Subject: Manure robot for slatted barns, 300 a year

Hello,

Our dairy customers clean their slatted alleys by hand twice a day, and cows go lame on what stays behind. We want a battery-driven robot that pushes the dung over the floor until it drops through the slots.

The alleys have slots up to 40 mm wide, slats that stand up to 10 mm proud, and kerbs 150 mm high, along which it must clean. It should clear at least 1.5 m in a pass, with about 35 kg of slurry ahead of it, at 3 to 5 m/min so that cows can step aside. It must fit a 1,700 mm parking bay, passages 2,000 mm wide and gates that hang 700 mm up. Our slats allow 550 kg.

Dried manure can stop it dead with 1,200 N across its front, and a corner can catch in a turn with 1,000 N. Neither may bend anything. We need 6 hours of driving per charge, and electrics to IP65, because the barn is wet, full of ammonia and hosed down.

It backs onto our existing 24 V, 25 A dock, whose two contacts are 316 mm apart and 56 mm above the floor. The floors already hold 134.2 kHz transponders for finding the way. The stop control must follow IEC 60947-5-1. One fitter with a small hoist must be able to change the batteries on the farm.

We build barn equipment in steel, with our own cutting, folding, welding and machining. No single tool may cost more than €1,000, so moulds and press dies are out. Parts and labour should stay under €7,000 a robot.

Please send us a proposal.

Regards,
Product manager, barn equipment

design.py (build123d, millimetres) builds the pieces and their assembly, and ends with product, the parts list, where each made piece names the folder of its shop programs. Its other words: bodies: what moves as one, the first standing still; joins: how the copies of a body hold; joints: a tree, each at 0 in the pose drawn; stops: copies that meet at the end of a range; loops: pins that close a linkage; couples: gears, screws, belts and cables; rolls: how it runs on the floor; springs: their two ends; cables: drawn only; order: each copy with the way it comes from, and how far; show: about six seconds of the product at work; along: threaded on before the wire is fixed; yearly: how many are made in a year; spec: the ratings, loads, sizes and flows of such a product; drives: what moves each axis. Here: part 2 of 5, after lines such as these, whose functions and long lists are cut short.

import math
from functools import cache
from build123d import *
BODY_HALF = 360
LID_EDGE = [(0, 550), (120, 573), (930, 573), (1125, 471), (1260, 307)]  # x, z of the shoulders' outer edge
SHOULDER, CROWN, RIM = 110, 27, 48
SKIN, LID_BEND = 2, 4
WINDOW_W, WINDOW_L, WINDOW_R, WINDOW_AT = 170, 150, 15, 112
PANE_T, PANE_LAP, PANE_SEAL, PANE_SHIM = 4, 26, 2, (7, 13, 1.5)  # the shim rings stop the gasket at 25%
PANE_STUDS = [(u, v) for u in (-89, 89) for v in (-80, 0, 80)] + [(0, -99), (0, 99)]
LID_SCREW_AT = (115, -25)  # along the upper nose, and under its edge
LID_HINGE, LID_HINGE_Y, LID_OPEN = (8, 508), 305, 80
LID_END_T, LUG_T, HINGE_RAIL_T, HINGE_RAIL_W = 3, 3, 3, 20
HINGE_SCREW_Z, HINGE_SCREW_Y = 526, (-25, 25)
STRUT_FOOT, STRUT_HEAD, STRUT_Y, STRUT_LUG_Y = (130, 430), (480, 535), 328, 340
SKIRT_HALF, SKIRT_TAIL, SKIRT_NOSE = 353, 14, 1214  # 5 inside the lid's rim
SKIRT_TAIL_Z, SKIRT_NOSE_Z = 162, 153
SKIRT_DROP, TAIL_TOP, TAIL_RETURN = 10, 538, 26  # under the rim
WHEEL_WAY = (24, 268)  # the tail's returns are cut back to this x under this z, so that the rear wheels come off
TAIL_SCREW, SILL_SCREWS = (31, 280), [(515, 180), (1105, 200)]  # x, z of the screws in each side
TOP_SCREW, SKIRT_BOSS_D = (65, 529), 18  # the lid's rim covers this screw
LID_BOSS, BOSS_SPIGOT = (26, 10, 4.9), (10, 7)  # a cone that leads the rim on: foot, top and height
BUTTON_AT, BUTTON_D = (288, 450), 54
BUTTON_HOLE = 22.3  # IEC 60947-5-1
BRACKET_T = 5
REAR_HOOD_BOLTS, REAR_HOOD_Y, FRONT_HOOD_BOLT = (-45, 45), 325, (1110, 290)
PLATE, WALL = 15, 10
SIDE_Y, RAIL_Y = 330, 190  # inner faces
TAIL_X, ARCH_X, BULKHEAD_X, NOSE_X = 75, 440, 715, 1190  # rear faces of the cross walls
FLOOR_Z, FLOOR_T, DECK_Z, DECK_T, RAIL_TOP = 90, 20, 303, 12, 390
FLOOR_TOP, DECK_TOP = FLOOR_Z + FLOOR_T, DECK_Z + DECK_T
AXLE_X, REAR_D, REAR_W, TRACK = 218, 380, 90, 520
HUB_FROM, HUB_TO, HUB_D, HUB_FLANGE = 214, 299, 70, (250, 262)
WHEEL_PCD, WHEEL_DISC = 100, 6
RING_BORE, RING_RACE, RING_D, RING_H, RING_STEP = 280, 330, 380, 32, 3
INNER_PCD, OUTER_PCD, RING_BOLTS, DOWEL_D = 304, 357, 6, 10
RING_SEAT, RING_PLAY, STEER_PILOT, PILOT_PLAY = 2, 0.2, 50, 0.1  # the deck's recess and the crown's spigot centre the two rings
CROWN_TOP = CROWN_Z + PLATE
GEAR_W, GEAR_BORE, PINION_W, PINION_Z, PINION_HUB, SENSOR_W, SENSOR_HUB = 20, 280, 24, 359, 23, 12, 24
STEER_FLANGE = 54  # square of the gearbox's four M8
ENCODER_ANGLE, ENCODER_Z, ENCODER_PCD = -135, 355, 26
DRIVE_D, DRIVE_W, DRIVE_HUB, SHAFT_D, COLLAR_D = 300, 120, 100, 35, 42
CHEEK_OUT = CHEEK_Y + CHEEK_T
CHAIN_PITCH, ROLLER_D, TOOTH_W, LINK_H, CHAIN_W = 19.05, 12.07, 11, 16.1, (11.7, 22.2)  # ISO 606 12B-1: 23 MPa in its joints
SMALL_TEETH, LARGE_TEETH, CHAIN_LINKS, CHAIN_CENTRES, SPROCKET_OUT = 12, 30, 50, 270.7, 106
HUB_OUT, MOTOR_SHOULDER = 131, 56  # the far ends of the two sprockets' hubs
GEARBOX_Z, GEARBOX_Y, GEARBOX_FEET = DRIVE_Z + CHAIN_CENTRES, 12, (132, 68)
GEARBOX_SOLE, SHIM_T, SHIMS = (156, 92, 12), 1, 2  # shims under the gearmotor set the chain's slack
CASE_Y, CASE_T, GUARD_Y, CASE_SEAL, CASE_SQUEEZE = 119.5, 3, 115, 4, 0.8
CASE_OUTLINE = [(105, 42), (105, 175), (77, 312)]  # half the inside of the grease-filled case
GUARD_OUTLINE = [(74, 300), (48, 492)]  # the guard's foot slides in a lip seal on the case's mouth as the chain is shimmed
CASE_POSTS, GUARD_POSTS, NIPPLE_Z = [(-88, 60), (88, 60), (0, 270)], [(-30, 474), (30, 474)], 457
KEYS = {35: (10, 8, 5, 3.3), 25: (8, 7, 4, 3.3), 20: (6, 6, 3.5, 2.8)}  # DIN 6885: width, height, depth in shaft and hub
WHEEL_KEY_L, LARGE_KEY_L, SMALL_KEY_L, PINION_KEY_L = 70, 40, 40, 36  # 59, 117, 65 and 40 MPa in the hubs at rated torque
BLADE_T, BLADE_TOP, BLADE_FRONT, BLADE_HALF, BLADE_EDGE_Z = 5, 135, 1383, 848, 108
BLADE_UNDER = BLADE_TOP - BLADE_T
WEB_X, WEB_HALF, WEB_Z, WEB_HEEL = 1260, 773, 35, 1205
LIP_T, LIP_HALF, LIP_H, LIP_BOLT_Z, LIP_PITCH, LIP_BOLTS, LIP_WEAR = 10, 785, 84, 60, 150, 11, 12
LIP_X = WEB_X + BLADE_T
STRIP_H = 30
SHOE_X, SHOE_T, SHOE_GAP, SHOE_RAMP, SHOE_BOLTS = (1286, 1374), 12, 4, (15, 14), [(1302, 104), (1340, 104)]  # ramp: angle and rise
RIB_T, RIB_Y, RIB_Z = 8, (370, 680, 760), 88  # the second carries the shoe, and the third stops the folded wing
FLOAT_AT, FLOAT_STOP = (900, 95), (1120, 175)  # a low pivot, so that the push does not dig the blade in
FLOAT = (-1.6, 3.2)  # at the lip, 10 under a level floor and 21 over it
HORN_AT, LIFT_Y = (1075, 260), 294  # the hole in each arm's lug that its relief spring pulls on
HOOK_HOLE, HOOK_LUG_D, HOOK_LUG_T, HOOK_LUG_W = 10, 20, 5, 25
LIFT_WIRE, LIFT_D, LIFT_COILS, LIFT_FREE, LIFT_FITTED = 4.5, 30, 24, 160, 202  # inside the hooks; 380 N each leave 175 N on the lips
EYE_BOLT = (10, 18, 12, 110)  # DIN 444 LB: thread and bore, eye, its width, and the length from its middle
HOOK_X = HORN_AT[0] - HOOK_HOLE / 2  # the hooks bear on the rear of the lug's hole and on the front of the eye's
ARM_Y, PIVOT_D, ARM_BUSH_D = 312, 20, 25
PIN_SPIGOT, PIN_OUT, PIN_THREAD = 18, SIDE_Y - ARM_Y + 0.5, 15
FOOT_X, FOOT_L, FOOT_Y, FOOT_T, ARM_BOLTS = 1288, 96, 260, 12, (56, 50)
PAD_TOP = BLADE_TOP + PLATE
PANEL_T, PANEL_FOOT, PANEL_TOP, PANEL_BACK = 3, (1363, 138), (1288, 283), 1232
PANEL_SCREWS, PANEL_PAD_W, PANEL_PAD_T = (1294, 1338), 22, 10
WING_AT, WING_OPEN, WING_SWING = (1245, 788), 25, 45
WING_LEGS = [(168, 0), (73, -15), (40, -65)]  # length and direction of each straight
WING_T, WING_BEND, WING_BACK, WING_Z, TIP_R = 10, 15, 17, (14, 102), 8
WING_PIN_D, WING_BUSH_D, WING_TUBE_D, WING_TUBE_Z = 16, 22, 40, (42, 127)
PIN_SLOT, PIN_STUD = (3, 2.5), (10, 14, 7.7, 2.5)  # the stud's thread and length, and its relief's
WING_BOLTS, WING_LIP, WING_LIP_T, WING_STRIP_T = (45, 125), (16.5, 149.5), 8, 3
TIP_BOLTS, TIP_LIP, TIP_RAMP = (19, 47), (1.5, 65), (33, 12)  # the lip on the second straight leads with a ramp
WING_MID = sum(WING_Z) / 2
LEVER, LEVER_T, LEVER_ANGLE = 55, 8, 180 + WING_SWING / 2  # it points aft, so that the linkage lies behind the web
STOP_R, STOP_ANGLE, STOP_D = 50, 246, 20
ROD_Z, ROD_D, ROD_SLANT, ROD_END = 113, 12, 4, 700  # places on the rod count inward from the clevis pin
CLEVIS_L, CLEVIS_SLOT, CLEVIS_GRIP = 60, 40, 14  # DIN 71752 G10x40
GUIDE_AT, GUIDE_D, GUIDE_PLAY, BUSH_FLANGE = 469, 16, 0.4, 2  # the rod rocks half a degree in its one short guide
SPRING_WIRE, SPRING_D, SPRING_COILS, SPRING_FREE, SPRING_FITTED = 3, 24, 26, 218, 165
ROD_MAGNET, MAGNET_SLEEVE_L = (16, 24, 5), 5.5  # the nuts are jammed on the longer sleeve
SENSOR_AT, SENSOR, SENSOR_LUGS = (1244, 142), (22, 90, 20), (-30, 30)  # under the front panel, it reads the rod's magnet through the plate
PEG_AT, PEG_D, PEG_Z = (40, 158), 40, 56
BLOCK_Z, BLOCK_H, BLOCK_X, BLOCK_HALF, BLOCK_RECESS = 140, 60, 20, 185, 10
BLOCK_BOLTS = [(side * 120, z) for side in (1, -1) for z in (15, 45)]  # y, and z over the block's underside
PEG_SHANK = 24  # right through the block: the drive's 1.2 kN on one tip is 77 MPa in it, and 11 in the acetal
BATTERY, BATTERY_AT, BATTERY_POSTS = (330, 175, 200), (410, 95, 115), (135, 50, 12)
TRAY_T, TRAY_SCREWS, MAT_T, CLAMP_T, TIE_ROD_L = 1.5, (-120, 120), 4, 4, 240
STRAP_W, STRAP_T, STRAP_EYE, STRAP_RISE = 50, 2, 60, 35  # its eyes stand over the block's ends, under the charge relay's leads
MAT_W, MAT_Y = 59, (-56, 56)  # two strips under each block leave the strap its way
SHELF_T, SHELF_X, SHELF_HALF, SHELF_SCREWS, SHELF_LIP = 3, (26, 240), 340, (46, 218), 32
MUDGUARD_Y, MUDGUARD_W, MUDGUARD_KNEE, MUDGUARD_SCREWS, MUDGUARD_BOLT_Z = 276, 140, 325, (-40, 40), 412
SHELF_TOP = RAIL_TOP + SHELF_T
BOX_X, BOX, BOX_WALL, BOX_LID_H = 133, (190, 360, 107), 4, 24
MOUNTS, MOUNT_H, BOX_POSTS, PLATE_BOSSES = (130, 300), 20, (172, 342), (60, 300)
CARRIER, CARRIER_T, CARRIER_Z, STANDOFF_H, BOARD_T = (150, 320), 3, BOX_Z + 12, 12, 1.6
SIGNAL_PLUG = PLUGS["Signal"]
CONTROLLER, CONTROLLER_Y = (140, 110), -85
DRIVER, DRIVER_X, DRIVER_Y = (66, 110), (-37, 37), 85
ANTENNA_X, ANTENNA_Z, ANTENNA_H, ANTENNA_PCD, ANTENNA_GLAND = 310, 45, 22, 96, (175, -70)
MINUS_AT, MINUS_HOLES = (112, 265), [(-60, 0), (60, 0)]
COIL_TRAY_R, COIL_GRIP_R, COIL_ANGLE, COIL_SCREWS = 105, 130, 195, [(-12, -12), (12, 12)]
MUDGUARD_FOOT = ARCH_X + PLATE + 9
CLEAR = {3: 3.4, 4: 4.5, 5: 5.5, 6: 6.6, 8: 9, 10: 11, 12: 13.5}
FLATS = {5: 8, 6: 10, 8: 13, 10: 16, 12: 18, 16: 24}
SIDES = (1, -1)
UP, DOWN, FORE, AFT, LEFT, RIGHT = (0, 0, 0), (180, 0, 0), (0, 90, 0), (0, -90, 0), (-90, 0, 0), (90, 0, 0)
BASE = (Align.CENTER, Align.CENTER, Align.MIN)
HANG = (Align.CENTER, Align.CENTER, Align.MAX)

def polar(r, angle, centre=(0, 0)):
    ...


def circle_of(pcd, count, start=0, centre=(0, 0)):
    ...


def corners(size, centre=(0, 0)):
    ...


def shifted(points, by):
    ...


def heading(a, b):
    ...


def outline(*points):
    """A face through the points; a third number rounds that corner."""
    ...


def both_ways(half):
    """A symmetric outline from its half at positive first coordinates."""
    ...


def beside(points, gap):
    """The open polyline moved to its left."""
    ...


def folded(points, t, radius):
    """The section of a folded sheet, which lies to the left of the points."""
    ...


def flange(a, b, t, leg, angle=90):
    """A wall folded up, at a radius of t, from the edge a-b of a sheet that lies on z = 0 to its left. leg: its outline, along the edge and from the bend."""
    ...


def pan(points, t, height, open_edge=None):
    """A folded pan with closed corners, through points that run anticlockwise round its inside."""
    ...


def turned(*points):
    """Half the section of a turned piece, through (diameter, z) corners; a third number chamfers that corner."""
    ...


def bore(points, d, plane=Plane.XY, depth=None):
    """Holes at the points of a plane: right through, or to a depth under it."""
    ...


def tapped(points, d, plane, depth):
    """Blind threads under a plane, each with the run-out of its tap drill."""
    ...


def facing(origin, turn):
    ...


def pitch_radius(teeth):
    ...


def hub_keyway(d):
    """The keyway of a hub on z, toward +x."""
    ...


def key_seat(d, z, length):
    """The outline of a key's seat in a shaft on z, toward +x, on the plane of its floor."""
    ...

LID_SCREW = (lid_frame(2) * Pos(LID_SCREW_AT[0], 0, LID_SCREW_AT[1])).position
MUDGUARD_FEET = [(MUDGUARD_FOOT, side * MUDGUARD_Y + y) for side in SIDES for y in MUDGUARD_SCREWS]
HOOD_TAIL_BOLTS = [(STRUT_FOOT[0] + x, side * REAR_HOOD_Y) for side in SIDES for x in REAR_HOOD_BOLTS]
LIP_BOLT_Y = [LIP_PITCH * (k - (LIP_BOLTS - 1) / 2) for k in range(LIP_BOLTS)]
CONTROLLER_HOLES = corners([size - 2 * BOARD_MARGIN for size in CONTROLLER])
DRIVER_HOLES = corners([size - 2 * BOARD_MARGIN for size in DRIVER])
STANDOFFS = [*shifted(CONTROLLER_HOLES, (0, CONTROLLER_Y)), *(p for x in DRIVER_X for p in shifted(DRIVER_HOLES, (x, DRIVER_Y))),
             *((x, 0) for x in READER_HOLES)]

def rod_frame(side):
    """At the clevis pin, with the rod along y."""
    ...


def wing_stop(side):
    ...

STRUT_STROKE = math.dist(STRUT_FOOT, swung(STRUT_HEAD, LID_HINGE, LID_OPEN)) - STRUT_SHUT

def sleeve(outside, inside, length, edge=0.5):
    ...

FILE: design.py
def make_blade_web():
    """An angle; the ends of its foot are ears for the wing pins."""
    (x, y), bend, ear = WING_AT, WEB_X - BLADE_T, 13
    half = [(WEB_HEEL, y - 25, 10), (x - ear, y), (x - ear, y + ear, 10), (bend, y + ear, 10), (bend, WEB_HALF), (LIP_X + 1, WEB_HALF)]
    with BuildPart() as web:
        extrude(Plane.XZ * folded([(WEB_HEEL - 1, WEB_Z), (LIP_X, WEB_Z), (LIP_X, BLADE_UNDER)], BLADE_T, BLADE_T), amount=BLADE_HALF, both=True)
        extrude(outline(*half, *((p[0], -p[1], *p[2:]) for p in reversed(half))), amount=BLADE_TOP, mode=Mode.INTERSECT)
        for side in SIDES:
            bore([(x, side * y)], PIN_STUD[0] + 0.3)
            bore([wing_stop(side)], STOP_D + 0.2)
        bore([(y, LIP_BOLT_Z) for y in LIP_BOLT_Y], CLEAR[8], Plane.YZ.offset(WEB_X))
    return web.part


def make_blade_rib():
    """It ties the web to the top plate's front edge; the folded wing meets the nose of the last one."""
    fold, front, snipe = math.radians(WING_SWING - WING_OPEN), BLADE_FRONT - BLADE_T, 7
    nose = WING_AT[0] + (WING_TUBE_D / 2 + (WING_AT[1] - RIB_Y[-1] - RIB_T) * math.cos(fold)) / math.sin(fold)
    with BuildPart() as rib:
        extrude(outline((LIP_X, RIB_Z), (nose, RIB_Z), (nose, WING_Z[1] + 3), (front, BLADE_EDGE_Z + 2), (front, BLADE_UNDER - snipe),
                        (front - snipe, BLADE_UNDER), (LIP_X + snipe, BLADE_UNDER), (LIP_X, BLADE_UNDER - snipe)), amount=RIB_T)
        bore(SHOE_BOLTS, CLEAR[8])
    return rib.part


def make_guide_lug():
    """It stands square to the rod, behind the web."""
    slant, top = math.radians(ROD_SLANT), BLADE_UNDER - ROD_Z
    reach = (WEB_X - rod_frame(1).position.X - GUIDE_AT * math.sin(slant)) / math.cos(slant)
    with BuildPart() as lug:
        extrude(outline((-17, -17, 12), (reach, -28), (reach, top - 7), (reach - 7, top), (-17, top, 8)), amount=RIB_T)
        bore([(0, 0)], GUIDE_D)
    return lug.part


def make_arm_pad():
    with BuildPart() as pad:
        with BuildSketch():
            RectangleRounded(FOOT_L, 90, 5)
        extrude(amount=PLATE)
        bore(corners(ARM_BOLTS), 12)
    return pad.part


def make_wing_stop():
    """Plug-welded into the top plate and the web's foot."""
    length = BLADE_TOP - WEB_Z - 4
    with BuildPart() as pin:
        revolve(turned((0, 0), (STOP_D, 0), (STOP_D, -length, 1), (0, -length)), Axis.Z)
    return pin.part


def lip(start, end, t, bolts, z, ramp=None):
    """A rubber lip, whose slots let it down as it wears."""
    toe = [(end - ramp[0], 0), (end, ramp[1])] if ramp else [(end, 0)]
    with BuildPart() as rubber:
        with BuildSketch():
            add(outline((start, 0), *toe, (end, LIP_H), (start, LIP_H)))
            with Locations(*((u, z + LIP_WEAR / 2) for u in bolts)):
                SlotCenterToCenter(LIP_WEAR, CLEAR[10], rotation=90, mode=Mode.SUBTRACT)
        extrude(amount=t)
    return rubber.part


def clamp_strip(bolts, t, end):
    with BuildPart() as strip:
        extrude(outline(*((u, v, 3) for u, v in ((bolts[0] - end, -STRIP_H / 2), (bolts[-1] + end, -STRIP_H / 2), (bolts[-1] + end, STRIP_H / 2),
                                                 (bolts[0] - end, STRIP_H / 2)))), amount=t)
        bore([(u, 0) for u in bolts], CLEAR[8])
    return strip.part


def make_blade_lip():
    return lip(-LIP_HALF, LIP_HALF, LIP_T, LIP_BOLT_Y, LIP_BOLT_Z)


def make_blade_strip():
    return clamp_strip(LIP_BOLT_Y, BLADE_T, 20)


def make_wear_shoe():
    """It runs ahead of the lip, clear of a level floor, and lifts the blade over a step."""
    (heel, toe), (angle, rise), top = SHOE_X, SHOE_RAMP, BLADE_UNDER - 10
    sole = toe - rise / math.tan(math.radians(angle))
    with BuildPart() as shoe:
        extrude(outline((heel, SHOE_GAP + 8, 3), (heel + 16, SHOE_GAP, 10), (sole, SHOE_GAP, 20), (toe, SHOE_GAP + rise, 3), (toe, WEB_Z, 5),
                        (toe - 18, top, 5), (heel, top, 5)), amount=SHOE_T)
        bore(SHOE_BOLTS, CLEAR[8])
    return shoe.part


def make_blade_arm():
    """With the lip on a level floor the stop pin stands free in its slot; the relief spring's lug lies in the step of the horn."""
    (x, z), (stop_x, stop_z), (horn_x, horn_z) = FLOAT_AT, FLOAT_STOP, HORN_AT
    step = horn_z - HOOK_LUG_T / 2
    seat, heel, toe = PAD_TOP + FOOT_T, FOOT_X - FOOT_L / 2, FOOT_X + FOOT_L / 2 - 6
    reach, rest = math.dist(FLOAT_AT, FLOAT_STOP), heading(FLOAT_AT, FLOAT_STOP)
    play = math.degrees(0.5 / reach)
    with BuildPart() as arm:
        with BuildSketch():
            add(outline((x - 30, z - 35, 20), (stop_x + 20, stop_z - 47, 100), (heel - 25, BLADE_TOP + 8, 10), (heel - 2, seat), (toe, seat),
                        (toe - 40, seat + 48, 20), (horn_x + 35, stop_z + 38, 15), (HOOK_X + HOOK_LUG_W + 7, step, 2), (HOOK_X, step),
                        (HOOK_X, horn_z + 10, 2), (horn_x - 20, horn_z + 10, 6), (horn_x - 25, stop_z + 5, 20), (x - 30, z + 22, 26)))
            slot = Edge.make_three_point_arc(*(polar(reach, rest - a, FLOAT_AT) for a in (FLOAT[0] + play, 0, FLOAT[1] - play)))
            SlotArc(slot, PIVOT_D + 1, mode=Mode.SUBTRACT)
        extrude(amount=PLATE)
        bore([FLOAT_AT], ARM_BUSH_D)
    return arm.part


def make_arm_lug():
    """Drawn about the hole for the spring's hook, with y out to the arm."""
    rear, end = -HOOK_HOLE / 2, ARM_Y + PLATE - LIFT_Y - 3
    with BuildPart() as lug:
        with BuildSketch():
            add(outline((0, -HOOK_LUG_D / 2), (rear + HOOK_LUG_W, -HOOK_LUG_D / 2, 14), (rear + HOOK_LUG_W, end), (rear, end), (rear, 0)))
            Circle(HOOK_LUG_D / 2)
        extrude(amount=HOOK_LUG_T / 2, both=True)
        bore([(0, 0)], HOOK_HOLE)
    return lug.part


def coil(d, wire, length):
    with BuildPart() as spring:
        Cylinder(d / 2, length, align=BASE)
        bore([(0, 0)], d - 2 * wire)
    return spring.part


def make_relief_spring():
    # The coils and both hooks are drawn as their envelope, from the inside of one hook to that of the other
    return coil(LIFT_D, LIFT_WIRE, LIFT_FITTED)


def make_arm_foot():
    with BuildPart() as foot:
        extrude(both_ways([(FOOT_L / 2, -45, 5), (FOOT_L / 2, ARM_Y + PLATE - FOOT_Y)]), amount=FOOT_T)
        bore(corners(ARM_BOLTS), CLEAR[12])
    return foot.part


def flanged_bush(inside, outside, flange_d, length, flange_t=BUSH_FLANGE):
    """The flange stands on z = 0; the body, 0.1 tight in its hole, hangs under it."""
    with BuildPart() as bush:
        revolve(turned((inside, -length, 0.3), (outside + 0.1, -length, 0.5), (outside + 0.1, 0), (flange_d, 0), (flange_d, flange_t), (inside, flange_t)),
                Axis.Z)
    return bush.part


def make_arm_bush():
    return flanged_bush(PIVOT_D + 0.2, ARM_BUSH_D, 36, PLATE, SIDE_Y - ARM_Y - PLATE - 0.5)


def make_pivot_pin():
    """z = 0 bears on the side plate; the spigot is welded from outside and ground flush."""
    spigot = PIN_SPIGOT - 0.1
    with BuildPart() as pin:
        revolve(turned((0, -WALL), (spigot, -WALL, 2), (spigot, 0), (PIVOT_D, 0), (PIVOT_D, PIN_OUT, 1), (0, PIN_OUT)), Axis.Z)
        tapped([(0, 0)], 8, facing((0, 0, PIN_OUT), UP), PIN_THREAD)
    return pin.part


PANEL_LEAN = heading(PANEL_FOOT, PANEL_TOP)
PANEL_FRAME = Plane((PANEL_FOOT[0], 0, PANEL_FOOT[1]), x_dir=(0, -1, 0), z_dir=(-math.sin(math.radians(PANEL_LEAN)), 0, math.cos(math.radians(PANEL_LEAN))))


def make_front_panel():
    """The sloping face lies on z = 0, with y up the slope."""
    half, fold = SKIRT_HALF - 2 * PANEL_T, 180 - PANEL_LEAN
    setback = 2 * PANEL_T * math.tan(math.radians(fold / 2))
    slope, lid = math.dist(PANEL_FOOT, PANEL_TOP) - setback, PANEL_TOP[0] - PANEL_BACK - setback
    local = [PANEL_FRAME.to_local_coords(Vector(PANEL_BACK, 0, z)) for z in (PANEL_TOP[1] - PANEL_T - 0.3, BLADE_TOP)]
    toe = local[1].Z - local[1].Y * math.tan(math.radians(fold)) - 2 * PANEL_T
    cheek = [(0, 0), (slope, 0), *((p.Y, p.Z - 2 * PANEL_T) for p in local), (0, max(toe, 0.5))]
    with BuildPart() as panel:
        extrude(both_ways([(half, 0), (half, slope)]), amount=PANEL_T)
        add(flange((half, slope), (-half, slope), PANEL_T, [(0, 0), (2 * half, 0), (2 * half + 5, 5), (2 * half + 5, lid), (-5, lid), (-5, 5)], fold))
        add(flange((half, 0), (half, slope), PANEL_T, cheek))
        add(flange((-half, slope), (-half, 0), PANEL_T, [(slope - s, h) for s, h in cheek]))
    return panel.part


def make_panel_pad():
    with BuildPart() as pad:
        with BuildSketch():
            Rectangle(PANEL_SCREWS[1] - PANEL_SCREWS[0] + 24, PANEL_PAD_W)
        extrude(amount=PANEL_PAD_T)
        bore([(side * (PANEL_SCREWS[1] - PANEL_SCREWS[0]) / 2, 0) for side in SIDES], 8)
    return pad.part


# Wings, drawn about their pins; the right one takes the same pieces turned over

def make_wing_plate():
    points = [(-WING_BACK, WING_TUBE_D / 2)]
    for length, angle in WING_LEGS:
        points.append(polar(length, angle, points[-1]))
    second = Plane(Location((*points[1], 0), (0, 0, WING_LEGS[1][1])) * Rot(LEFT)).offset(WING_T)
    with BuildPart() as wing:
        extrude(folded(points, WING_T, WING_BEND), amount=(WING_Z[1] - WING_Z[0]) / 2, both=True)
        tip = wing.faces().sort_by(Axis((0, 0, 0), polar(1, WING_LEGS[-1][1])))[-1]
        fillet(tip.edges().filter_by(Axis.Z, reverse=True), TIP_R)
        bore([(u, 0) for u in WING_BOLTS], 8, Plane.XZ)
        bore([(u, 0) for u in TIP_BOLTS], 8, second, WING_T)
    return wing.part


def make_wing_tube():
    with BuildPart() as tube:
        length = WING_TUBE_Z[1] - WING_TUBE_Z[0]
        revolve(turned((WING_BUSH_D, 0), (WING_TUBE_D, 0), (WING_TUBE_D, length, 0.5), (WING_BUSH_D, length, 0.5)), Axis.Z)
    return tube.part


def make_wing_lever():
    """A saddle on the tube, with the eye on x; its seat lies on the stop pin when the wing is open."""
    stop, hub = STOP_ANGLE - LEVER_ANGLE, WING_TUBE_D / 2 + 8
    with BuildPart() as lever:
        with BuildSketch():
            add(outline((3, -hub), (LEVER + 11, -10, 10), (LEVER + 11, 10, 10), (*polar(STOP_R + 11, stop - 7), 2), polar(STOP_R - 12, stop - 4), (3, hub)))
            Circle(WING_TUBE_D / 2 + 0.1, mode=Mode.SUBTRACT)
            with Locations(polar(STOP_R, stop)):
                Circle(STOP_D / 2, mode=Mode.SUBTRACT)
        extrude(amount=LEVER_T / 2, both=True)
        bore([(LEVER, 0)], 10)
    return lever.part


def make_wing_bush():
    return flanged_bush(WING_PIN_D + 0.2, WING_BUSH_D, 30, 20)


def make_wing_pin():
    """z = 0 bears on the web's ear; the slotted end is flush with the top plate, and the rubber heel screws onto the stud."""
    top, (d, stud, neck, relief) = BLADE_TOP - WEB_Z - BLADE_T, PIN_STUD
    with BuildPart() as pin:
        revolve(turned((0, -stud), (d, -stud, 1), (d, -relief), (neck, -relief), (neck, 0), (WING_PIN_D, 0, 0.5), (WING_PIN_D, top, 0.5), (0, top)), Axis.Z)
        with Locations((0, 0, top)):
            Box(PIN_SLOT[0], WING_PIN_D + 2, PIN_SLOT[1], align=HANG, mode=Mode.SUBTRACT)
    return pin.part


def make_wing_lip():
    return lip(*WING_LIP, WING_LIP_T, WING_BOLTS, WING_MID)


def make_wing_strip():
    return clamp_strip(WING_BOLTS, WING_STRIP_T, 20)


def make_tip_lip():
    return lip(*TIP_LIP, WING_LIP_T, TIP_BOLTS, WING_MID, TIP_RAMP)


def make_tip_strip():
    return clamp_strip(TIP_BOLTS, WING_STRIP_T, 12)


ROD_L = ROD_END - CLEVIS_L + CLEVIS_GRIP
ROD_TIP, ROD_THREAD = 22, 70  # M10 for the clevis; M12 for the nuts, long enough to take the spring from its free length


def make_wing_rod():
    with BuildPart() as rod:
        revolve(turned((0, 0), (ROD_D, 0, 1), (ROD_D, ROD_L - ROD_TIP, 1), (10, ROD_L - ROD_TIP), (10, ROD_L, 1), (0, ROD_L)), Axis.Z)
    return rod.part


def make_rod_guide():
    """The spring stands on its flange, and keeps it home."""
    return flanged_bush(ROD_D + GUIDE_PLAY, GUIDE_D, SPRING_D + 2, RIB_T)


def make_magnet_sleeve():
    """The two nuts are jammed on it, and the magnet is glued round it."""
    with BuildPart() as tube:
        revolve(turned((ROD_D + 0.2, 0), (ROD_MAGNET[0] - 0.1, 0), (ROD_MAGNET[0] - 0.1, MAGNET_SLEEVE_L, 0.3), (ROD_D + 0.2, MAGNET_SLEEVE_L)), Axis.Z)
    return tube.part


def make_wing_spring():
    # The coils are drawn as their envelope
    return coil(SPRING_D, SPRING_WIRE, SPRING_FITTED)


# Hood

def lid_lining(stretch=1):
    """The corners of the lid's inner face, in a section through it."""
    half = [(-BODY_HALF, -RIM), (-BODY_HALF, 0), (SHOULDER - BODY_HALF, CROWN)]
    return [(y, z * stretch) for y, z in beside([*((-y, z) for y, z in half), *reversed(half)], SKIN)]


def lid_facet(k):
    """One folded length of the lid. Its square-cut ends touch its neighbours' inside, and open in a V for the weld."""
    length = math.dist(*LID_EDGE[k:k + 2])
    slopes = [heading(a, b) for a, b in zip(LID_EDGE, LID_EDGE[1:])]
    high, low = CROWN + 5, -RIM - 5
    side = [(z * math.tan(math.radians((slopes[k] - slopes[k - 1]) / 2 if k else slopes[0])), z) for z in (low, high)]
    if k < len(slopes) - 1:
        side += [(length + z * math.tan(math.radians((slopes[k] - slopes[k + 1]) / 2)), z) for z in (high, low)]
    else:
        side += [(length, high), (length, -8), (length - (low + 8) / math.tan(math.radians(slopes[k])), low)]
    first, *bends, last = lid_lining()
    section = outline(first, *((*p, LID_BEND) for p in bends), last).edges().sort_by(Axis.Y)[1:]
    lining = [Face.extrude(Plane.YZ.offset(-RIM) * edge, (length + 2 * RIM, 0, 0)) for edge in section]
    mitres = extrude(Plane.XZ * outline(*side), amount=BODY_HALF + 1, both=True, mode=Mode.PRIVATE)
    inside = Shell([face for whole in lining for face in (whole & mitres).faces()])
    with BuildPart() as facet:
        add(Solid.thicken(inside, SKIN * inside.faces().sort_by(Axis.Z)[-1].normal_at().Z))
    return facet.part


def make_lid_tail():
    return lid_facet(0)


def make_lid_top():
    return lid_facet(1)


def make_lid_brow():
    with BuildPart() as brow:
        add(lid_facet(2))
        with BuildSketch():
            with Locations((WINDOW_AT, 0)):
                RectangleRounded(WINDOW_L, WINDOW_W, WINDOW_R)
        extrude(amount=CROWN + 1, mode=Mode.SUBTRACT)
        bore([LID_SCREW_AT], CLEAR[6], Plane.XZ)
    return brow.part


def make_lid_nose():
    return lid_facet(3)


def make_lid_end():
    lining = shifted(lid_lining(1 / math.cos(math.radians(heading(*LID_EDGE[:2])))), (0, LID_EDGE[0][1]))
    with BuildPart() as end:
        extrude(outline(lining[0], *((*p, LID_BEND + 1) for p in lining[1:-1]), lining[-1]), amount=LID_END_T)
    return end.part


STRUT_FACE = SKIRT_HALF - SKIN - BRACKET_T
STUD_COLLAR, LID_STUD_COLLAR = STRUT_FACE - STRUT_Y - 5, STRUT_LUG_Y - STRUT_Y - 5
STUD_GROOVE = (10.3, 11.1)  # from the collar


def make_strut_lug():
    slope = CROWN / SHOULDER
    top = LID_EDGE[1][1] + (BODY_HALF - STRUT_LUG_Y - LUG_T) * slope - SKIN * math.hypot(1, slope) - STRUT_HEAD[1]
    with BuildPart() as lug:
        extrude(both_ways([(14, -16, 10), (45, top)]), amount=LUG_T)
        bore([(0, 0)], 10.2)
    return lug.part


def strut_stud(collar):
    """z = 0 bears on its plate; the spigot under it is plug-welded."""
    low, high = (collar + z for z in STUD_GROOVE)
    with BuildPart() as stud:
        revolve(turned((0, -2.5), (10, -2.5), (10, 0), (16, 0), (16, collar, 0.5), (8, collar), (8, low), (6, low), (6, high), (8, high),
                       (8, low + 3, 0.5), (0, low + 3)), Axis.Z)
    return stud.part


def make_strut_stud():
    return strut_stud(STUD_COLLAR)


def make_lid_stud():
    return strut_stud(LID_STUD_COLLAR)


def make_lid_boss():
    """z = 0 bears on the skirt. It is tacked while screwed to the shut lid, so that the holes line up."""
    (foot, top, height), (spigot, depth) = LID_BOSS, BOSS_SPIGOT
    with BuildPart() as boss:
        revolve(turned((6, -depth), (spigot, -depth), (spigot, 0), (foot, 0), (foot, 0.5), (top, height), (6, height)), Axis.Z)
    return boss.part


def make_window_pane():
    with BuildPart() as pane:
        with BuildSketch():
            RectangleRounded(WINDOW_L + 2 * PANE_LAP, WINDOW_W + 2 * PANE_LAP, WINDOW_R)
        extrude(amount=PANE_T)
        bore(PANE_STUDS, 6)
    return pane.part


def make_window_gasket():
    with BuildPart() as gasket:
        with BuildSketch():
            RectangleRounded(WINDOW_L + 2 * PANE_LAP, WINDOW_W + 2 * PANE_LAP, WINDOW_R)
            RectangleRounded(WINDOW_L + 2, WINDOW_W + 2, WINDOW_R, mode=Mode.SUBTRACT)
        extrude(amount=PANE_SEAL)
        bore(PANE_STUDS, PANE_SHIM[1] + 0.4)
    return gasket.part


def make_skirt_side():
    """Five screws free it, with the lid open and the rest of the hood in place; it covers a hatch and a rear wheel."""
    edge = beside(LID_EDGE, -SKIRT_DROP)
    height = lambda x, a, b: a[1] + (x - a[0]) * (b[1] - a[1]) / (b[0] - a[0])
    rear = SKIRT_TAIL + 2 * SKIN
    with BuildPart() as side:
        extrude(outline((rear, SKIRT_TAIL_Z), (SKIRT_NOSE, SKIRT_NOSE_Z, 4), (SKIRT_NOSE, height(SKIRT_NOSE, *edge[3:])), *edge[3:0:-1],
                        (rear, height(rear, *edge[:2]))), amount=SKIN)
        bore([(LID_SCREW.X, LID_SCREW.Z)], BOSS_SPIGOT[0] + 0.2)
        bore([TOP_SCREW, TAIL_SCREW, *SILL_SCREWS], CLEAR[6])
    return side.part


HINGE_SCREWS = [(side * LID_HINGE_Y + y, HINGE_SCREW_Z) for side in SIDES for y in HINGE_SCREW_Y]


def make_skirt_tail():
    half, front = SKIRT_HALF - SKIN, SKIRT_TAIL + TAIL_RETURN
    with BuildPart() as tail:
        extrude(Plane.XY.offset(SKIRT_TAIL_Z) * folded([(front, half), (SKIRT_TAIL, half), (SKIRT_TAIL, -half), (front, -half)], SKIN, SKIN),
                amount=TAIL_TOP - SKIRT_TAIL_Z)
        extrude(Plane.XZ * outline((WHEEL_WAY[0], 0), (front + 1, 0), (front + 1, WHEEL_WAY[1]), (*WHEEL_WAY, 4)), amount=SKIRT_HALF, both=True,
                mode=Mode.SUBTRACT)
        bore([TAIL_SCREW], CLEAR[6], Plane.XZ)
        bore([BUTTON_AT], BUTTON_HOLE, Plane.YZ)
        bore(HINGE_SCREWS, CLEAR[5], Plane.YZ)
    return tail.part


def make_hinge_rail():
    """An angle behind the hinges, which carries the gas springs' thrust out to the rear brackets."""
    back, low = SKIRT_TAIL + SKIN, LID_HINGE[1] - HINGE_RAIL_T
    with BuildPart() as rail:
        section = folded([(back, TAIL_TOP), (back, low), (back + HINGE_RAIL_W, low)], HINGE_RAIL_T, HINGE_RAIL_T)
        extrude(Plane.XZ * section, amount=SKIRT_HALF - 3 * SKIN, both=True)
        bore(HINGE_SCREWS, CLEAR[5], Plane.YZ)
    return rail.part


def hood_bracket(start, end, height, bolt_y, bolts):
    """An angle whose back, on y = 0, lies against the skirt's side."""
    reach = SKIRT_HALF - SKIN - bolt_y
    with BuildPart() as angle:
        extrude(Plane.YZ.offset(start) * folded([(-reach - 16, 0), (0, 0), (0, height)], BRACKET_T, BRACKET_T), amount=end - start, dir=(1, 0, 0))
        bore([(x, -reach) for x in bolts], CLEAR[8])
    return angle.part


def make_front_hood_bracket():
    return hood_bracket(-30, 30, 50, FRONT_HOOD_BOLT[1], [0])


def make_left_hood_bracket():
    """Its rear edge is welded to the tail's return, so that it holds the hinges and the gas spring without the skirt's side."""
    foot, screw_at = shifted([STRUT_FOOT, TOP_SCREW], (-STRUT_FOOT[0], -SHELF_TOP))
    rear, front, top = SKIRT_TAIL + TAIL_RETURN - STRUT_FOOT[0], REAR_HOOD_BOLTS[1] + 16, screw_at[1] + 13
    with BuildPart() as angle:
        add(hood_bracket(rear, front, top, REAR_HOOD_Y, REAR_HOOD_BOLTS))
        extrude(Plane.XZ * outline((screw_at[0] + 14, top), (front, foot[1]), (front, top)), amount=BRACKET_T, both=True, mode=Mode.SUBTRACT)
        bore([foot], 10.2, Plane.XZ)
        bore([screw_at], CLEAR[6], Plane.XZ)
    return angle.part


def make_right_hood_bracket():
    with BuildPart() as angle:
        add(mirror(make_left_hood_bracket(), Plane.XZ, mode=Mode.PRIVATE))
    return angle.part

# Supply and controls

def make_shelf():
    rear, front = SHELF_X
    with BuildPart() as shelf:
        extrude(Plane.XZ * folded([(rear, SHELF_LIP), (rear, 0), (front, 0), (front, SHELF_LIP)], SHELF_T, SHELF_T), amount=SHELF_HALF, both=True)
        bore([(x, side * (RAIL_Y + PLATE / 2)) for x in SHELF_SCREWS for side in SIDES], CLEAR[8])
        bore(HOOD_TAIL_BOLTS, CLEAR[8])
        bore([(y, MUDGUARD_BOLT_Z - RAIL_TOP) for _, y in MUDGUARD_FEET], CLEAR[6], Plane.YZ.offset(front), SHELF_T)
        bore(corners(MOUNTS, (BOX_X, 0)) + shifted(MINUS_HOLES, MINUS_AT), CLEAR[6])
    return shelf.part


def make_mudguard():
    run = [(SHELF_X[1], RAIL_TOP + SHELF_LIP), (SHELF_X[1], RAIL_TOP), (MUDGUARD_KNEE, RAIL_TOP), (ARCH_X + 3, DECK_TOP), (MUDGUARD_FOOT + 11, DECK_TOP)]
    with BuildPart() as guard:
        extrude(Plane.XZ * folded(run, SKIN, SKIN), amount=MUDGUARD_W / 2, both=True)
        bore([(MUDGUARD_FOOT, y) for y in MUDGUARD_SCREWS], CLEAR[6])
        bore([(y, MUDGUARD_BOLT_Z) for y in MUDGUARD_SCREWS], CLEAR[6], Plane.YZ)
    return guard.part


def make_battery_tray():
    x, y = BATTERY[0] / 2 + STRAP_T + 1, BATTERY_AT[1] + BATTERY[1] / 2 + 1.5
    with BuildPart() as tray:
        add(pan([(-x, -y), (x, -y), (x, y), (-x, y)], TRAY_T, 30))
        bore([(u, 0) for u in TRAY_SCREWS], CLEAR[6])
        bore([(0, 0)], CLEAR[8])
    return tray.part


def make_battery_mat():
    with BuildPart() as mat:
        with BuildSketch():
            RectangleRounded(BATTERY[0] - 4, MAT_W, 5)
        extrude(amount=MAT_T)
    return mat.part


def make_battery_clamp():
    """A tie rod between the batteries draws it down on both; the rails keep it from turning."""
    with BuildPart() as bar:
        extrude(Plane.XZ * folded([(-27, 26), (-27, 0), (27, 0), (27, 26)], CLAMP_T, CLAMP_T), amount=RAIL_Y - 2, both=True)
        bore([(0, 0)], CLEAR[8])
    return bar.part


def make_contact_block():
    with BuildPart() as block:
        extrude(outline((BLOCK_X, -BLOCK_HALF), (TAIL_X, -BLOCK_HALF), (TAIL_X, BLOCK_HALF), (BLOCK_X, BLOCK_HALF)), amount=BLOCK_H)
        bore([(PEG_AT[0], side * PEG_AT[1]) for side in SIDES], PEG_SHANK)
        for d, depth in ((CLEAR[8], None), (18, BLOCK_RECESS)):
            bore([(z, y) for y, z in BLOCK_BOLTS], d, facing((BLOCK_X, 0, 0), AFT), depth)
    return block.part


PEG_TIP, PEG_TIP_D, PEG_FLATS, PEG_CORE, PEG_STUD = 6, 32, 30, 28, BLOCK_H + 29
PEG_NECK = (BLOCK_H - 0.2, BLOCK_H + 2.8)  # the washer seats on the shank once it has squeezed the block
PEG_WASHER = (13, 37, 3)  # ISO 7093


def make_contact_peg():
    """z = 0 bears on the block's underside, and the shank above it takes a knock. A spanner holds it by the flats of its tip."""
    end, shank = PEG_Z - BLOCK_Z, PEG_SHANK - 0.1
    with BuildPart() as peg:
        revolve(turned((0, end), (PEG_TIP_D, end), (PEG_TIP_D, end + PEG_TIP), (PEG_CORE, end + PEG_TIP), (PEG_CORE, 0), (shank, 0),
                       (shank, PEG_NECK[0], 0.5), (9.5, PEG_NECK[0]), (9.5, PEG_NECK[1]), (12, PEG_NECK[1]), (12, PEG_STUD, 1.2), (0, PEG_STUD)), Axis.Z)
        with Locations(*((side * (PEG_FLATS + PEG_TIP) / 2, 0, end) for side in SIDES)):
            Box(PEG_TIP, PEG_TIP_D, PEG_TIP, align=BASE, mode=Mode.SUBTRACT)
    return peg.part


def make_peg_sleeve():
    end = PEG_Z + PEG_TIP - BLOCK_Z
    with BuildPart() as tube:
        revolve(turned((PEG_CORE + 0.2, end, 0.5), (PEG_D, end, 4), (PEG_D, 0), (PEG_CORE + 0.2, 0)), Axis.Z)
    return tube.part


def make_antenna_spacer():
    return sleeve(16, CLEAR[6], FLOOR_Z - ANTENNA_Z - ANTENNA_H)


def make_board_carrier():
    with BuildPart() as plate:
        with BuildSketch():
            RectangleRounded(*CARRIER, 6)
        extrude(amount=CARRIER_T)
        bore(corners(PLATE_BOSSES), CLEAR[4])
        bore(STANDOFFS, 4.2)
    return plate.part


def board(size, holes):
    with BuildPart() as pcb:
        with BuildSketch():
            Rectangle(*size)
        extrude(amount=BOARD_T)
        bore(holes, 3.2)
    return pcb.part


def make_controller_board():
    return board(CONTROLLER, CONTROLLER_HOLES)


def make_driver_board():
    return board(DRIVER, DRIVER_HOLES)


def make_steering_board():
    return board(DRIVER, DRIVER_HOLES)


# Standard parts

def hexagon(flats, z, height, mode=Mode.ADD):
    extrude(outline(*(polar(flats / math.sqrt(3), 60 * k) for k in range(6))).moved(Pos(0, 0, z)), amount=height, mode=mode)


def size_of(name):
    return [float(n) for n in name.split()[1].lstrip("M").split("x")]


@cache
def screw(name):
    """The head bears on z = 0 and the shank points down."""
    kind, (d, length) = name.split()[0], size_of(name)
    tip = [(d, -length, min(0.12 * d, 0.6)), (0, -length)]
    with BuildPart() as part:
        if kind == "ISO4017":
            revolve(turned((0, 0), (d, 0), *tip), Axis.Z)
            hexagon(FLATS[d], 0, {6: 4, 8: 5.3, 10: 6.4, 12: 7.5}[d])
        else:
            wide = {"ISO4762": {4: 7, 5: 8.5, 6: 10, 8: 13, 10: 16}, "ISO7380": {5: 9.5, 6: 10.5, 8: 14}, "ISO7045": {3: 5.6, 4: 8}, "ISO10642": {8: 17.9},
                    "ISO4026": {4: 4}}[kind][d]
            top = {"ISO4762": d, "ISO7380": 0.55 * d, "ISO7045": 0.78 * d}.get(kind, 0)
            head = {"ISO4762": [(wide, top, 0.1 * d), (wide, 0), (d, 0)], "ISO10642": [(wide, 0), (d, (d - wide) / 2)], "ISO4026": [(d, 0)]}.get(
                kind, [(0.5 * wide, top), (0.85 * wide, 0.6 * top), (wide, 0.2 * top), (wide, 0), (d, 0)])
            revolve(turned((0, top), *head, *tip), Axis.Z)
            hexagon(d * (0.75 if kind == "ISO4762" else 0.5), top - 0.45 * d, d, Mode.SUBTRACT)
    return part.part


@cache
def nut(name):
    d = size_of(name)[0]
    locking = name.startswith("ISO7040")
    height = {5: 4.7, 6: 5.2, 8: 6.8, 12: 10.8, 16: 14.8}[d] if locking else d / 2
    with BuildPart() as part:
        hexagon(FLATS[d], 0, height)
        if locking:
            Cylinder(0.45 * FLATS[d], height + 0.3 * d, align=BASE)
        bore([(0, 0)], d)
    return part.part


@cache
def ring(inside, outside, height):
    with BuildPart() as part:
        Cylinder(outside / 2, height, align=BASE)
        if inside:
            bore([(0, 0)], inside)
    return part.part


def inner_ring(d, outside, width):
    return ring(d, d + 0.32 * (outside - d), width)


def outer_ring(d, outside, width):
    return ring(d + 0.34 * (outside - d), outside, width)


def lip_seal(d, outside):
    """DIN 3760 AS, 7 wide."""
    with BuildPart() as seal:
        revolve(turned((outside, 0, 0.5), (outside, 7), (outside - 4, 7), (outside - 4, 2), (d + 5, 2), (d + 5, 6), (d + 2, 6), (d, 5), (d + 2, 2.5), (d, 0.5),
                       (d + 2, 0)), Axis.Z)
    return seal.part


def key(d, length):
    """DIN 6885 A, as it lies in a shaft on z."""
    with BuildPart() as part:
        extrude(key_seat(d, 0, length), amount=KEYS[d][1])
    return part.part


def o_ring(inside, cord):
    with BuildPart() as part:
        Torus((inside + cord) / 2, cord / 2)
    return part.part


def e_clip(groove, outside, t):
    with BuildPart() as clip:
        Cylinder(outside / 2, t, align=BASE)
        bore([(0, 0)], groove)
        Box(outside, 0.85 * groove, t, align=(Align.MIN, Align.CENTER, Align.MIN), mode=Mode.SUBTRACT)
    return clip.part


@cache
def gland(d):
    flats, height = d + 3, {12: 22, 16: 25}[d]
    with BuildPart() as part:
        revolve(turned((0, -8), (d, -8), (d, 3.5), (0.95 * d, 3.5), (0.95 * d, 5.5), (1.1 * flats, 5.5), (1.1 * flats, height, 2.5), (0, height)), Axis.Z)
        hexagon(flats, 0, 3.5)
        bore([(0, 0)], {12: 6.5, 16: 10}[d])
    return part.part


def grommet(inside, hole, t):
    with BuildPart() as part:
        revolve(turned((inside, -2), (hole + 3, -2, 1), (hole + 3, 0), (hole, 0), (hole, t), (hole + 3, t), (hole + 3, t + 2, 1), (inside, t + 2)), Axis.Z)
    return part.part


def weld_nut(d):
    with BuildPart() as part:
        hexagon(FLATS[d] + 1, 0, 0.8 * d)
        bore([(0, 0)], d)
    return part.part


def weld_stud(d, length):
    with BuildPart() as stud:
        revolve(turned((0, 0), (d + 1.5, 0), (d + 1.5, 0.8), (d, 0.8), (d, length, 0.5), (0, length)), Axis.Z)
    return stud.part


def make_terminal_cap():
    """It grips the battery's post; the lugs leave by three notches."""
    with BuildPart() as part:
        revolve(turned((19.6, 0), (28, 0), (28, 26, 2), (0, 26), (0, 23), (19.6, 23)), Axis.Z)
        with Locations(*(Rot(0, 0, angle) for angle in (0, 90, 180))):
            Box(20, 10, 22, align=(Align.MIN, Align.CENTER, Align.MIN), mode=Mode.SUBTRACT)
    return part.part


def make_peg_boot():
    """It grips the washer under the peg's nuts; the lug leaves by the notch."""
    grip = PEG_WASHER[1] - 0.4
    with BuildPart() as part:
        revolve(turned((grip, 0), (grip + 5, 0), (grip + 5, 33, 3), (0, 33), (0, 30.5), (grip, 30.5)), Axis.Z)
        Box(grip, 10, 19, align=(Align.MIN, Align.CENTER, Align.MIN), mode=Mode.SUBTRACT)
    return part.part


BOOT_GRIP = 10  # under a stud's top


def make_stud_boot():
    """It grips the stud's insulator, and closes round the lead."""
    with BuildPart() as part:
        revolve(turned((11.6, 0), (16, 0), (16, 16), (11, 24), (8, 24), (11.6, 16)), Axis.Z)
    return part.part


def make_lifting_eye():
    """DIN 580 M12; the collar bears on z = 0."""
    with BuildPart() as eye:
        revolve(turned((0, -20.5), (12, -20.5, 1), (12, 0), (30, 0), (30, 5), (16, 10), (0, 10)), Axis.Z)
        with Locations((0, 0, 26.2)):
            Torus(21, 6, rotation=RIGHT)
    return eye.part


def make_eye_bolt():
    """The middle of the eye is on z = 0, and the thread points down."""
    d, eye, width, length = EYE_BOLT
    with BuildPart() as bolt:
        Cylinder(eye / 2, width, rotation=FORE)
        revolve(turned((0, 0), (d, 0), (d, -length, 1), (0, -length)), Axis.Z)
        bore([(0, 0)], d, Plane.YZ)
    return bolt.part


def make_grease_nipple():
    """DIN 71412 A M8."""
    with BuildPart() as nipple:
        revolve(turned((0, -5.5), (8, -5.5, 0.5), (8, 0), (7, 3), (4.6, 6), (6.5, 7.5), (6.5, 8.5), (4, 10), (0, 10)), Axis.Z)
        hexagon(9, 0, 3)
    return nipple.part


def make_drain_plug():
    """DIN 910 M12 x 1.5; its sealing ring bears on z = 0."""
    with BuildPart() as part:
        revolve(turned((0, -10.5), (12, -10.5, 0.8), (12, 0), (17, 0), (17, 4.5), (0, 4.5)), Axis.Z)
        hexagon(13, 4.5, 6)
    return part.part


def make_case_seal():
    """It clips over the mouth of the chain case, whose outer face is z = 0, and its lip is drawn 0.4 into the guard."""
    wall, leg, cap, press = 1.2, 7, 3, 0.4
    mouth, depth = CASE_OUTLINE[-1][1], CASE_Y + CASE_T - CHEEK_OUT - CASE_SEAL

    def prism(edge, grow, top, start, end=depth):
        (x0, z0), (x1, z1) = edge
        side = [(x0 + (x1 - x0) * (z - z0) / (z1 - z0) + grow, z) for z in (mouth - leg, top)]
        return extrude(Pos(0, 0, start) * both_ways(side), amount=end - start, dir=(0, 0, 1), mode=Mode.PRIVATE)

    rim = CASE_OUTLINE[1:]
    guard = prism(GUARD_OUTLINE, SKIN - press, mouth + cap, CASE_Y + CASE_T - GUARD_Y - SKIN + press)
    guard = guard.fillet(2 * SKIN, guard.edges().group_by(Axis.Z)[0].filter_by(Axis.X, reverse=True))
    with BuildPart() as seal:
        add(prism(rim, CASE_T + wall, mouth + cap, -wall))
        add([prism(rim, CASE_T, mouth, 0, CASE_T), prism(rim, SKIN, mouth + 0.4, CASE_T)], mode=Mode.SUBTRACT)
        add(prism(rim, 0, mouth + 0.4, CASE_T))
        add([prism(rim, -wall, mouth, CASE_T + wall), guard], mode=Mode.SUBTRACT)
    return seal.part


def make_rubber_heel():
    """It stands on the floor under a wing's pin, and closes the corner between the blade's lip and the wing's."""
    with BuildPart() as heel:
        Cylinder(WING_TUBE_D / 2, WEB_Z, align=BASE)
        bore([(0, 0)], PIN_STUD[0], Plane.XY.offset(WEB_Z), 10)
    return heel.part


SOCKET_BACK, SOCKET_FLANGE, SOCKET_NOSE = 10, 3, 10


@cache
def socket(wall, flange_d, coupling, *_):
    """Its flange bears on z = 0."""
    nose = SOCKET_FLANGE + SOCKET_NOSE
    with BuildPart() as part:
        revolve(turned((0, -SOCKET_BACK), (wall, -SOCKET_BACK, 0.5), (wall, 0), (flange_d, 0), (flange_d, SOCKET_FLANGE, 0.5), (coupling, SOCKET_FLANGE),
                       (coupling, nose, 0.5), (0, nose)), Axis.Z)
    return part.part


@cache
def plug(_, flange_d, coupling, __, reach):
    """As it sits on its socket."""
    nut_d, mouth, floor = flange_d - 2, SOCKET_FLANGE + 1, SOCKET_FLANGE + SOCKET_NOSE
    with BuildPart() as part:
        revolve(turned((coupling, mouth), (nut_d, mouth, 0.5), (nut_d, floor + 5, 0.5), (nut_d - 3, floor + 5), (nut_d - 3, reach - 10), (nut_d - 8, reach),
                       (0, reach), (0, floor), (coupling, floor)), Axis.Z)
    return part.part


LUG_L, LUG_Z = 32, 4.5


def cable_lug(d):
    with BuildPart() as lug:
        Cylinder(d / 2 + 4.5, 2, align=BASE)
        Box(LUG_L / 2, 9, 2, align=(Align.MIN, Align.CENTER, Align.MIN))
        with Locations(Location((LUG_L / 2 - 2, 0, LUG_Z), FORE)):
            Cylinder(LUG_Z - 0.2, LUG_L / 2 + 2, align=BASE)
        bore([(0, 0)], d + 0.5)
    return lug.part


# Bought units, most of whose insides are not drawn

REAR_BAND, DRIVE_BAND = 290, 230  # where the rubber is bonded to the rim


def make_rear_tyre():
    half, grooves = REAR_W / 2, (-20, 0, 20)
    with BuildPart() as tyre:
        revolve(Plane.XZ * outline((REAR_BAND / 2, -half + 3), (REAR_D / 2 - 26, -half), (REAR_D / 2, 6 - half, 16), (REAR_D / 2, half - 6, 16),
                                   (REAR_D / 2 - 26, half), (REAR_BAND / 2, half - 3)), Axis.Z)
        for z in grooves:
            revolve(turned((REAR_D - 10, z - 2), (REAR_D + 2, z - 3), (REAR_D + 2, z + 3), (REAR_D - 10, z + 2)), Axis.Z, mode=Mode.SUBTRACT)
    return tyre.part


def make_rear_rim():
    half, face = REAR_W / 2 - 3, HUB_FLANGE[1] - TRACK / 2
    with BuildPart() as rim:
        revolve(turned((HUB_D + 0.2, face), (REAR_BAND - 8, face), (REAR_BAND - 8, -half), (REAR_BAND, -half), (REAR_BAND, half), (REAR_BAND - 8, half),
                       (REAR_BAND - 8, face + WHEEL_DISC), (HUB_D + 0.2, face + WHEEL_DISC)), Axis.Z)
        bore(circle_of(WHEEL_PCD, 4, 45), CLEAR[10])
    return rim.part


def make_drive_tyre():
    half, lugs = DRIVE_W / 2, 18
    with BuildPart() as tyre:
        revolve(turned((DRIVE_BAND, -half), (DRIVE_D, -half, 8), (DRIVE_D, half, 8), (DRIVE_BAND, half)), Axis.Z)
        with Locations(*(Rot(0, 0, 360 / lugs * (k + 0.25 * side)) * Location((DRIVE_D / 2, 0, side * (half / 2 + 4)), (side * 25, 0, 0)) for k in range(lugs)
                         for side in SIDES)):
            Box(18, 10, half + 6, mode=Mode.SUBTRACT)
    return tyre.part


def make_drive_rim():
    half, hub = DRIVE_W / 2 - 2, DRIVE_HUB / 2
    section = [(SHAFT_D + 0.04, hub, 1), (70, hub, 2), (70, 7, 6), (DRIVE_BAND - 16, 7, 6), (DRIVE_BAND - 16, half), (DRIVE_BAND, half)]
    with BuildPart() as rim:
        revolve(turned(*section, *((p[0], -p[1], *p[2:]) for p in reversed(section))), Axis.Z)
        hub_keyway(SHAFT_D)
    return rim.part


def race(play):
    return [(RING_RACE + play, 12), (RING_RACE + 10 + play, 17), (RING_RACE + play, 22)]


def make_slewing_outer():
    with BuildPart() as outer:
        revolve(turned((RING_RACE + 0.1, 0), *race(0.1), (RING_RACE + 0.1, RING_H), (RING_D, RING_H, 1), (RING_D, 0, 0.5)), Axis.Z)
        bore(circle_of(OUTER_PCD, RING_BOLTS, 30), 10)
    return outer.part


def make_slewing_inner():
    with BuildPart() as inner:
        revolve(turned((RING_RACE, RING_STEP), *race(0), (RING_RACE, RING_STEP + RING_H), (RING_BORE, RING_STEP + RING_H, 0.5), (RING_BORE, RING_STEP, 1)),
                Axis.Z)
        bore(circle_of(INNER_PCD, RING_BOLTS), 10)
    return inner.part


WORM_Z, GEARBOX_HALF, MOTOR_END = 50, MOTOR_SHOULDER - 2 - GEARBOX_Y, -255
GEARBOX_FOOT, GEARBOX_TOP = CROWN_TOP + SHIMS * SHIM_T - GEARBOX_Z, WORM_Z + 42
GEARBOX_FACE = GUARD_Y - (CASE_Y - CHEEK_OUT) - GEARBOX_Y
GUARD_HOLES = [(x, z - GEARBOX_Z) for x, z in GUARD_POSTS]
SMALL_KEY_Y = (MOTOR_SHOULDER + SPROCKET_OUT) / 2 - 0.5


def make_drive_gearmotor():
    """Foot-mounted, with an output flange. The output's axis is y; the motor points aft, and the lever on the right frees the output."""
    side = both_ways([(52, GEARBOX_FOOT + 1), (52, GEARBOX_TOP, 14)])
    with BuildPart() as case:
        extrude(Plane.XZ * side, amount=GEARBOX_HALF, both=True)
        extrude(Plane.XZ.offset(-GEARBOX_FACE) * side, amount=12)
        with Locations(Location((0, 0, 0), LEFT)):
            Cylinder(35, GEARBOX_FACE, align=BASE)
        with Locations((0, 0, GEARBOX_FOOT)):
            Box(*GEARBOX_SOLE, align=BASE)
        with Locations(Location((-52, 0, WORM_Z), AFT)):
            Cylinder(26, 55, align=BASE)
        with Locations(Location((-105, 0, WORM_Z), AFT)):
            Cylinder(40, -105 - MOTOR_END, align=BASE)
        with Locations((-135, -48, WORM_Z)):
            Box(50, 30, 44)
        with Locations(Location((0, -GEARBOX_HALF, 0), RIGHT)):
            Cylinder(14, 16, align=BASE)
        with Locations((0, -GEARBOX_HALF - 13, 0)):
            Box(14, 6, 70, align=BASE)
        bore([(0, 0)], 52, facing((0, GEARBOX_FACE, 0), LEFT), GEARBOX_FACE - GEARBOX_HALF)
        bore([(0, 0)], 25.1, facing((0, GEARBOX_HALF, 0), LEFT), 72)
        bore(corners(GEARBOX_FEET), CLEAR[8], Plane.XY.offset(GEARBOX_FOOT + GEARBOX_SOLE[2]), GEARBOX_SOLE[2])
        bore([(x, -z) for x, z in GUARD_HOLES], 6, facing((0, GEARBOX_FACE, 0), LEFT), 12)
        bore(shifted(COIL_SCREWS, (0, -GEARBOX_Y)), 6, Plane.XY.offset(GEARBOX_TOP), 12)
    return case.part


def output_shaft(d, start, shoulder, end, key_at, key_l):
    with BuildPart() as shaft:
        revolve(turned((0, start), (25, start), (25, shoulder - 1.5), (d + 7, shoulder - 1.5), (d + 7, shoulder), (d, shoulder), (d, end, 0.5), (0, end)),
                Axis.Z)
        extrude(key_seat(d, key_at, key_l), amount=10, mode=Mode.SUBTRACT)
        bore([(0, 0)], 8, Plane.XY.offset(end), 22)
    return shaft.part


def make_drive_output():
    return output_shaft(25, MOTOR_SHOULDER - 73.9, MOTOR_SHOULDER, SPROCKET_OUT - 0.5, SMALL_KEY_Y, SMALL_KEY_L)


def make_drive_encoder():
    with BuildPart() as cover:
        revolve(turned((0, 0), (56, 0), (56, 30, 3), (0, 30)), Axis.Z)
    return cover.part


STEER_WORM = (-37, -44)


def make_steering_gearmotor():
    """Its flange lies on z = 0, and the motor points left."""
    with BuildPart() as case:
        extrude(outline((-70, -50, 8), (48, -50, 16), (48, 50, 16), (-70, 50, 8)), amount=-78)
        Cylinder((STEER_PILOT - PILOT_PLAY) / 2, 4, align=BASE)
        with Locations(Location((STEER_WORM[0], 50, STEER_WORM[1]), LEFT)):
            Cylinder(28, 50, align=BASE)
        with Locations(Location((STEER_WORM[0], 95, STEER_WORM[1]), LEFT)):
            Cylinder(32, 145, align=BASE)
        bore([(0, 0)], 25.1, Plane.XY.offset(4), 74)
        bore(corners((STEER_FLANGE, STEER_FLANGE)), 8, Plane.XY, 20)
    return case.part


def make_steering_output():
    return output_shaft(20, DECK_Z - 69.9 - PINION_Z, -PINION_HUB, PINION_W - 0.5, 0, PINION_KEY_L)


def make_steering_encoder():
    with BuildPart() as case:
        revolve(turned((0, -32), (36, -32, 2), (36, 0), (13.6, 0), (13.6, 2.5), (0, 2.5)), Axis.Z)
        with Locations(Location((0, 12, -20), LEFT)):
            Cylinder(6, 14, align=BASE)
        bore([(0, 0)], 6.1, Plane.XY.offset(2.5), 22.5)
        bore(circle_of(ENCODER_PCD, 3, 60), 3, Plane.XY, 7)
    return case.part


def make_encoder_shaft():
    with BuildPart() as shaft:
        revolve(turned((0, -19.9), (6, -19.9), (6, 37, 0.4), (0, 37)), Axis.Z)
        with Locations((4.5, 0, 24)):
            Box(4, 8, 14, align=BASE, mode=Mode.SUBTRACT)
    return shaft.part


def make_chain():
    """Drawn about the wheel's sprocket, with y up to the motor's."""
    # The link plates are two unbroken bands
    large = [polar(pitch_radius(LARGE_TEETH), 360 / LARGE_TEETH * (1 - k)) for k in range(LARGE_TEETH // 2 + 3)]
    small = [polar(pitch_radius(SMALL_TEETH), 180 - 360 / SMALL_TEETH * (k + 0.5), (0, CHAIN_CENTRES)) for k in range(SMALL_TEETH // 2)]
    straight = (CHAIN_LINKS - len(large) - len(small)) // 2 + 1
    between = lambda a, b: [(a[0] + (b[0] - a[0]) * k / straight, a[1] + (b[1] - a[1]) * k / straight) for k in range(1, straight)]
    rollers = [*large, *between(large[-1], small[0]), *small, *between(small[-1], large[0])]
    path, (inside, outside) = [rollers[-1], *rollers, rollers[0]], CHAIN_W
    plates = outline(*beside(path, LINK_H / 2)[1:-1]) - outline(*beside(path, -LINK_H / 2)[1:-1])
    with BuildPart() as chain:
        for side in SIDES:
            extrude(Pos(0, 0, side * inside / 2) * plates, amount=(outside - inside) / 2, dir=(0, 0, side))
        with Locations(*rollers):
            Cylinder(ROLLER_D / 2, inside + 1)
    return chain.part


def barrel_sensor(length):
    """M12 x 1; z = 0 is its sensing face."""
    with BuildPart() as part:
        revolve(turned((0, 0), (12, 0, 0.5), (12, length - 4), (10, length - 4), (10, length), (0, length)), Axis.Z)
    return part.part


LIMIT_L, LIMIT_GAP, LID_SWITCH_L, LID_SWITCH_Z = 56, 2.5, 50, 585


def make_clevis():
    with BuildPart() as fork:
        Cylinder(9, 15, align=BASE)
        with Locations((0, 0, 15)):
            Box(20, 20, CLEVIS_L - 3, align=BASE)
        with Locations((0, 0, CLEVIS_L - CLEVIS_SLOT)):
            Box(20, 10, CLEVIS_L, align=BASE, mode=Mode.SUBTRACT)
        bore([(0, 0)], 10, Plane.XY.offset(20), 20)
        bore([(0, CLEVIS_L)], 10, Plane.XZ)
    return fork.part


def make_clevis_pin():
    d, low, high = 9.95, 20.1, 21.2
    with BuildPart() as pin:
        revolve(turned((0, -3), (14, -3), (14, 0), (d, 0), (d, low), (8, low), (8, high), (d, high), (d, 23.5, 0.5), (0, 23.5)), Axis.Z)
    return pin.part


def make_wing_sensor():
    """Potted; its M12 socket looks along -y."""
    width, length, height = SENSOR
    with BuildPart() as case:
        with BuildSketch():
            RectangleRounded(width, length, 3)
        extrude(amount=height)
        with Locations(Location((0, -length / 2, height / 2), RIGHT)):
            Cylinder(SIGNAL_PLUG[2] / 2, SOCKET_FLANGE + SOCKET_NOSE, align=BASE)
        bore([(0, y) for y in SENSOR_LUGS], CLEAR[5])
    return case.part


def make_lid_hinge():
    """The leaf on the skirt, with the outer knuckles and the pin; the axis is y."""
    face = SKIRT_TAIL - LID_HINGE[0]
    with BuildPart() as leaf:
        extrude(Plane.XZ * outline((0, 0), (face, 0), (face, 28), (0, 28)), amount=40, both=True)
        Cylinder(4.5, 80, rotation=RIGHT)
        Box(14, 40.4, 16, mode=Mode.SUBTRACT)
        Cylinder(2.5, 80, rotation=RIGHT)
        bore([(y, HINGE_SCREW_Z - LID_HINGE[1]) for y in HINGE_SCREW_Y], 5, Plane.YZ)
    return leaf.part


def make_lid_leaf():
    face = LID_END_T - LID_HINGE[0]
    with BuildPart() as leaf:
        extrude(Plane.XZ * outline((face, 0), (face + 3, 0), (face + 3, 40), (face, 40)), amount=20, both=True)
        Cylinder(4.5, 40, rotation=RIGHT)
        bore([(0, 0)], 5.1, Plane.XZ)
    return leaf.part


STRUT_GLAND = 130  # from the foot's eye


def strut_eye(z):
    with Locations((0, 0, z)):
        Cylinder(8, 10, rotation=RIGHT)
    bore([(0, z)], 8.1, Plane.XZ)


def make_strut_rod():
    piston = STRUT_GLAND + STRUT_STROKE
    with BuildPart() as rod:
        revolve(turned((0, 5), (8, 5), (8, piston), (14.9, piston), (14.9, piston + 10), (0, piston + 10)), Axis.Z)
        strut_eye(0)
    return rod.part
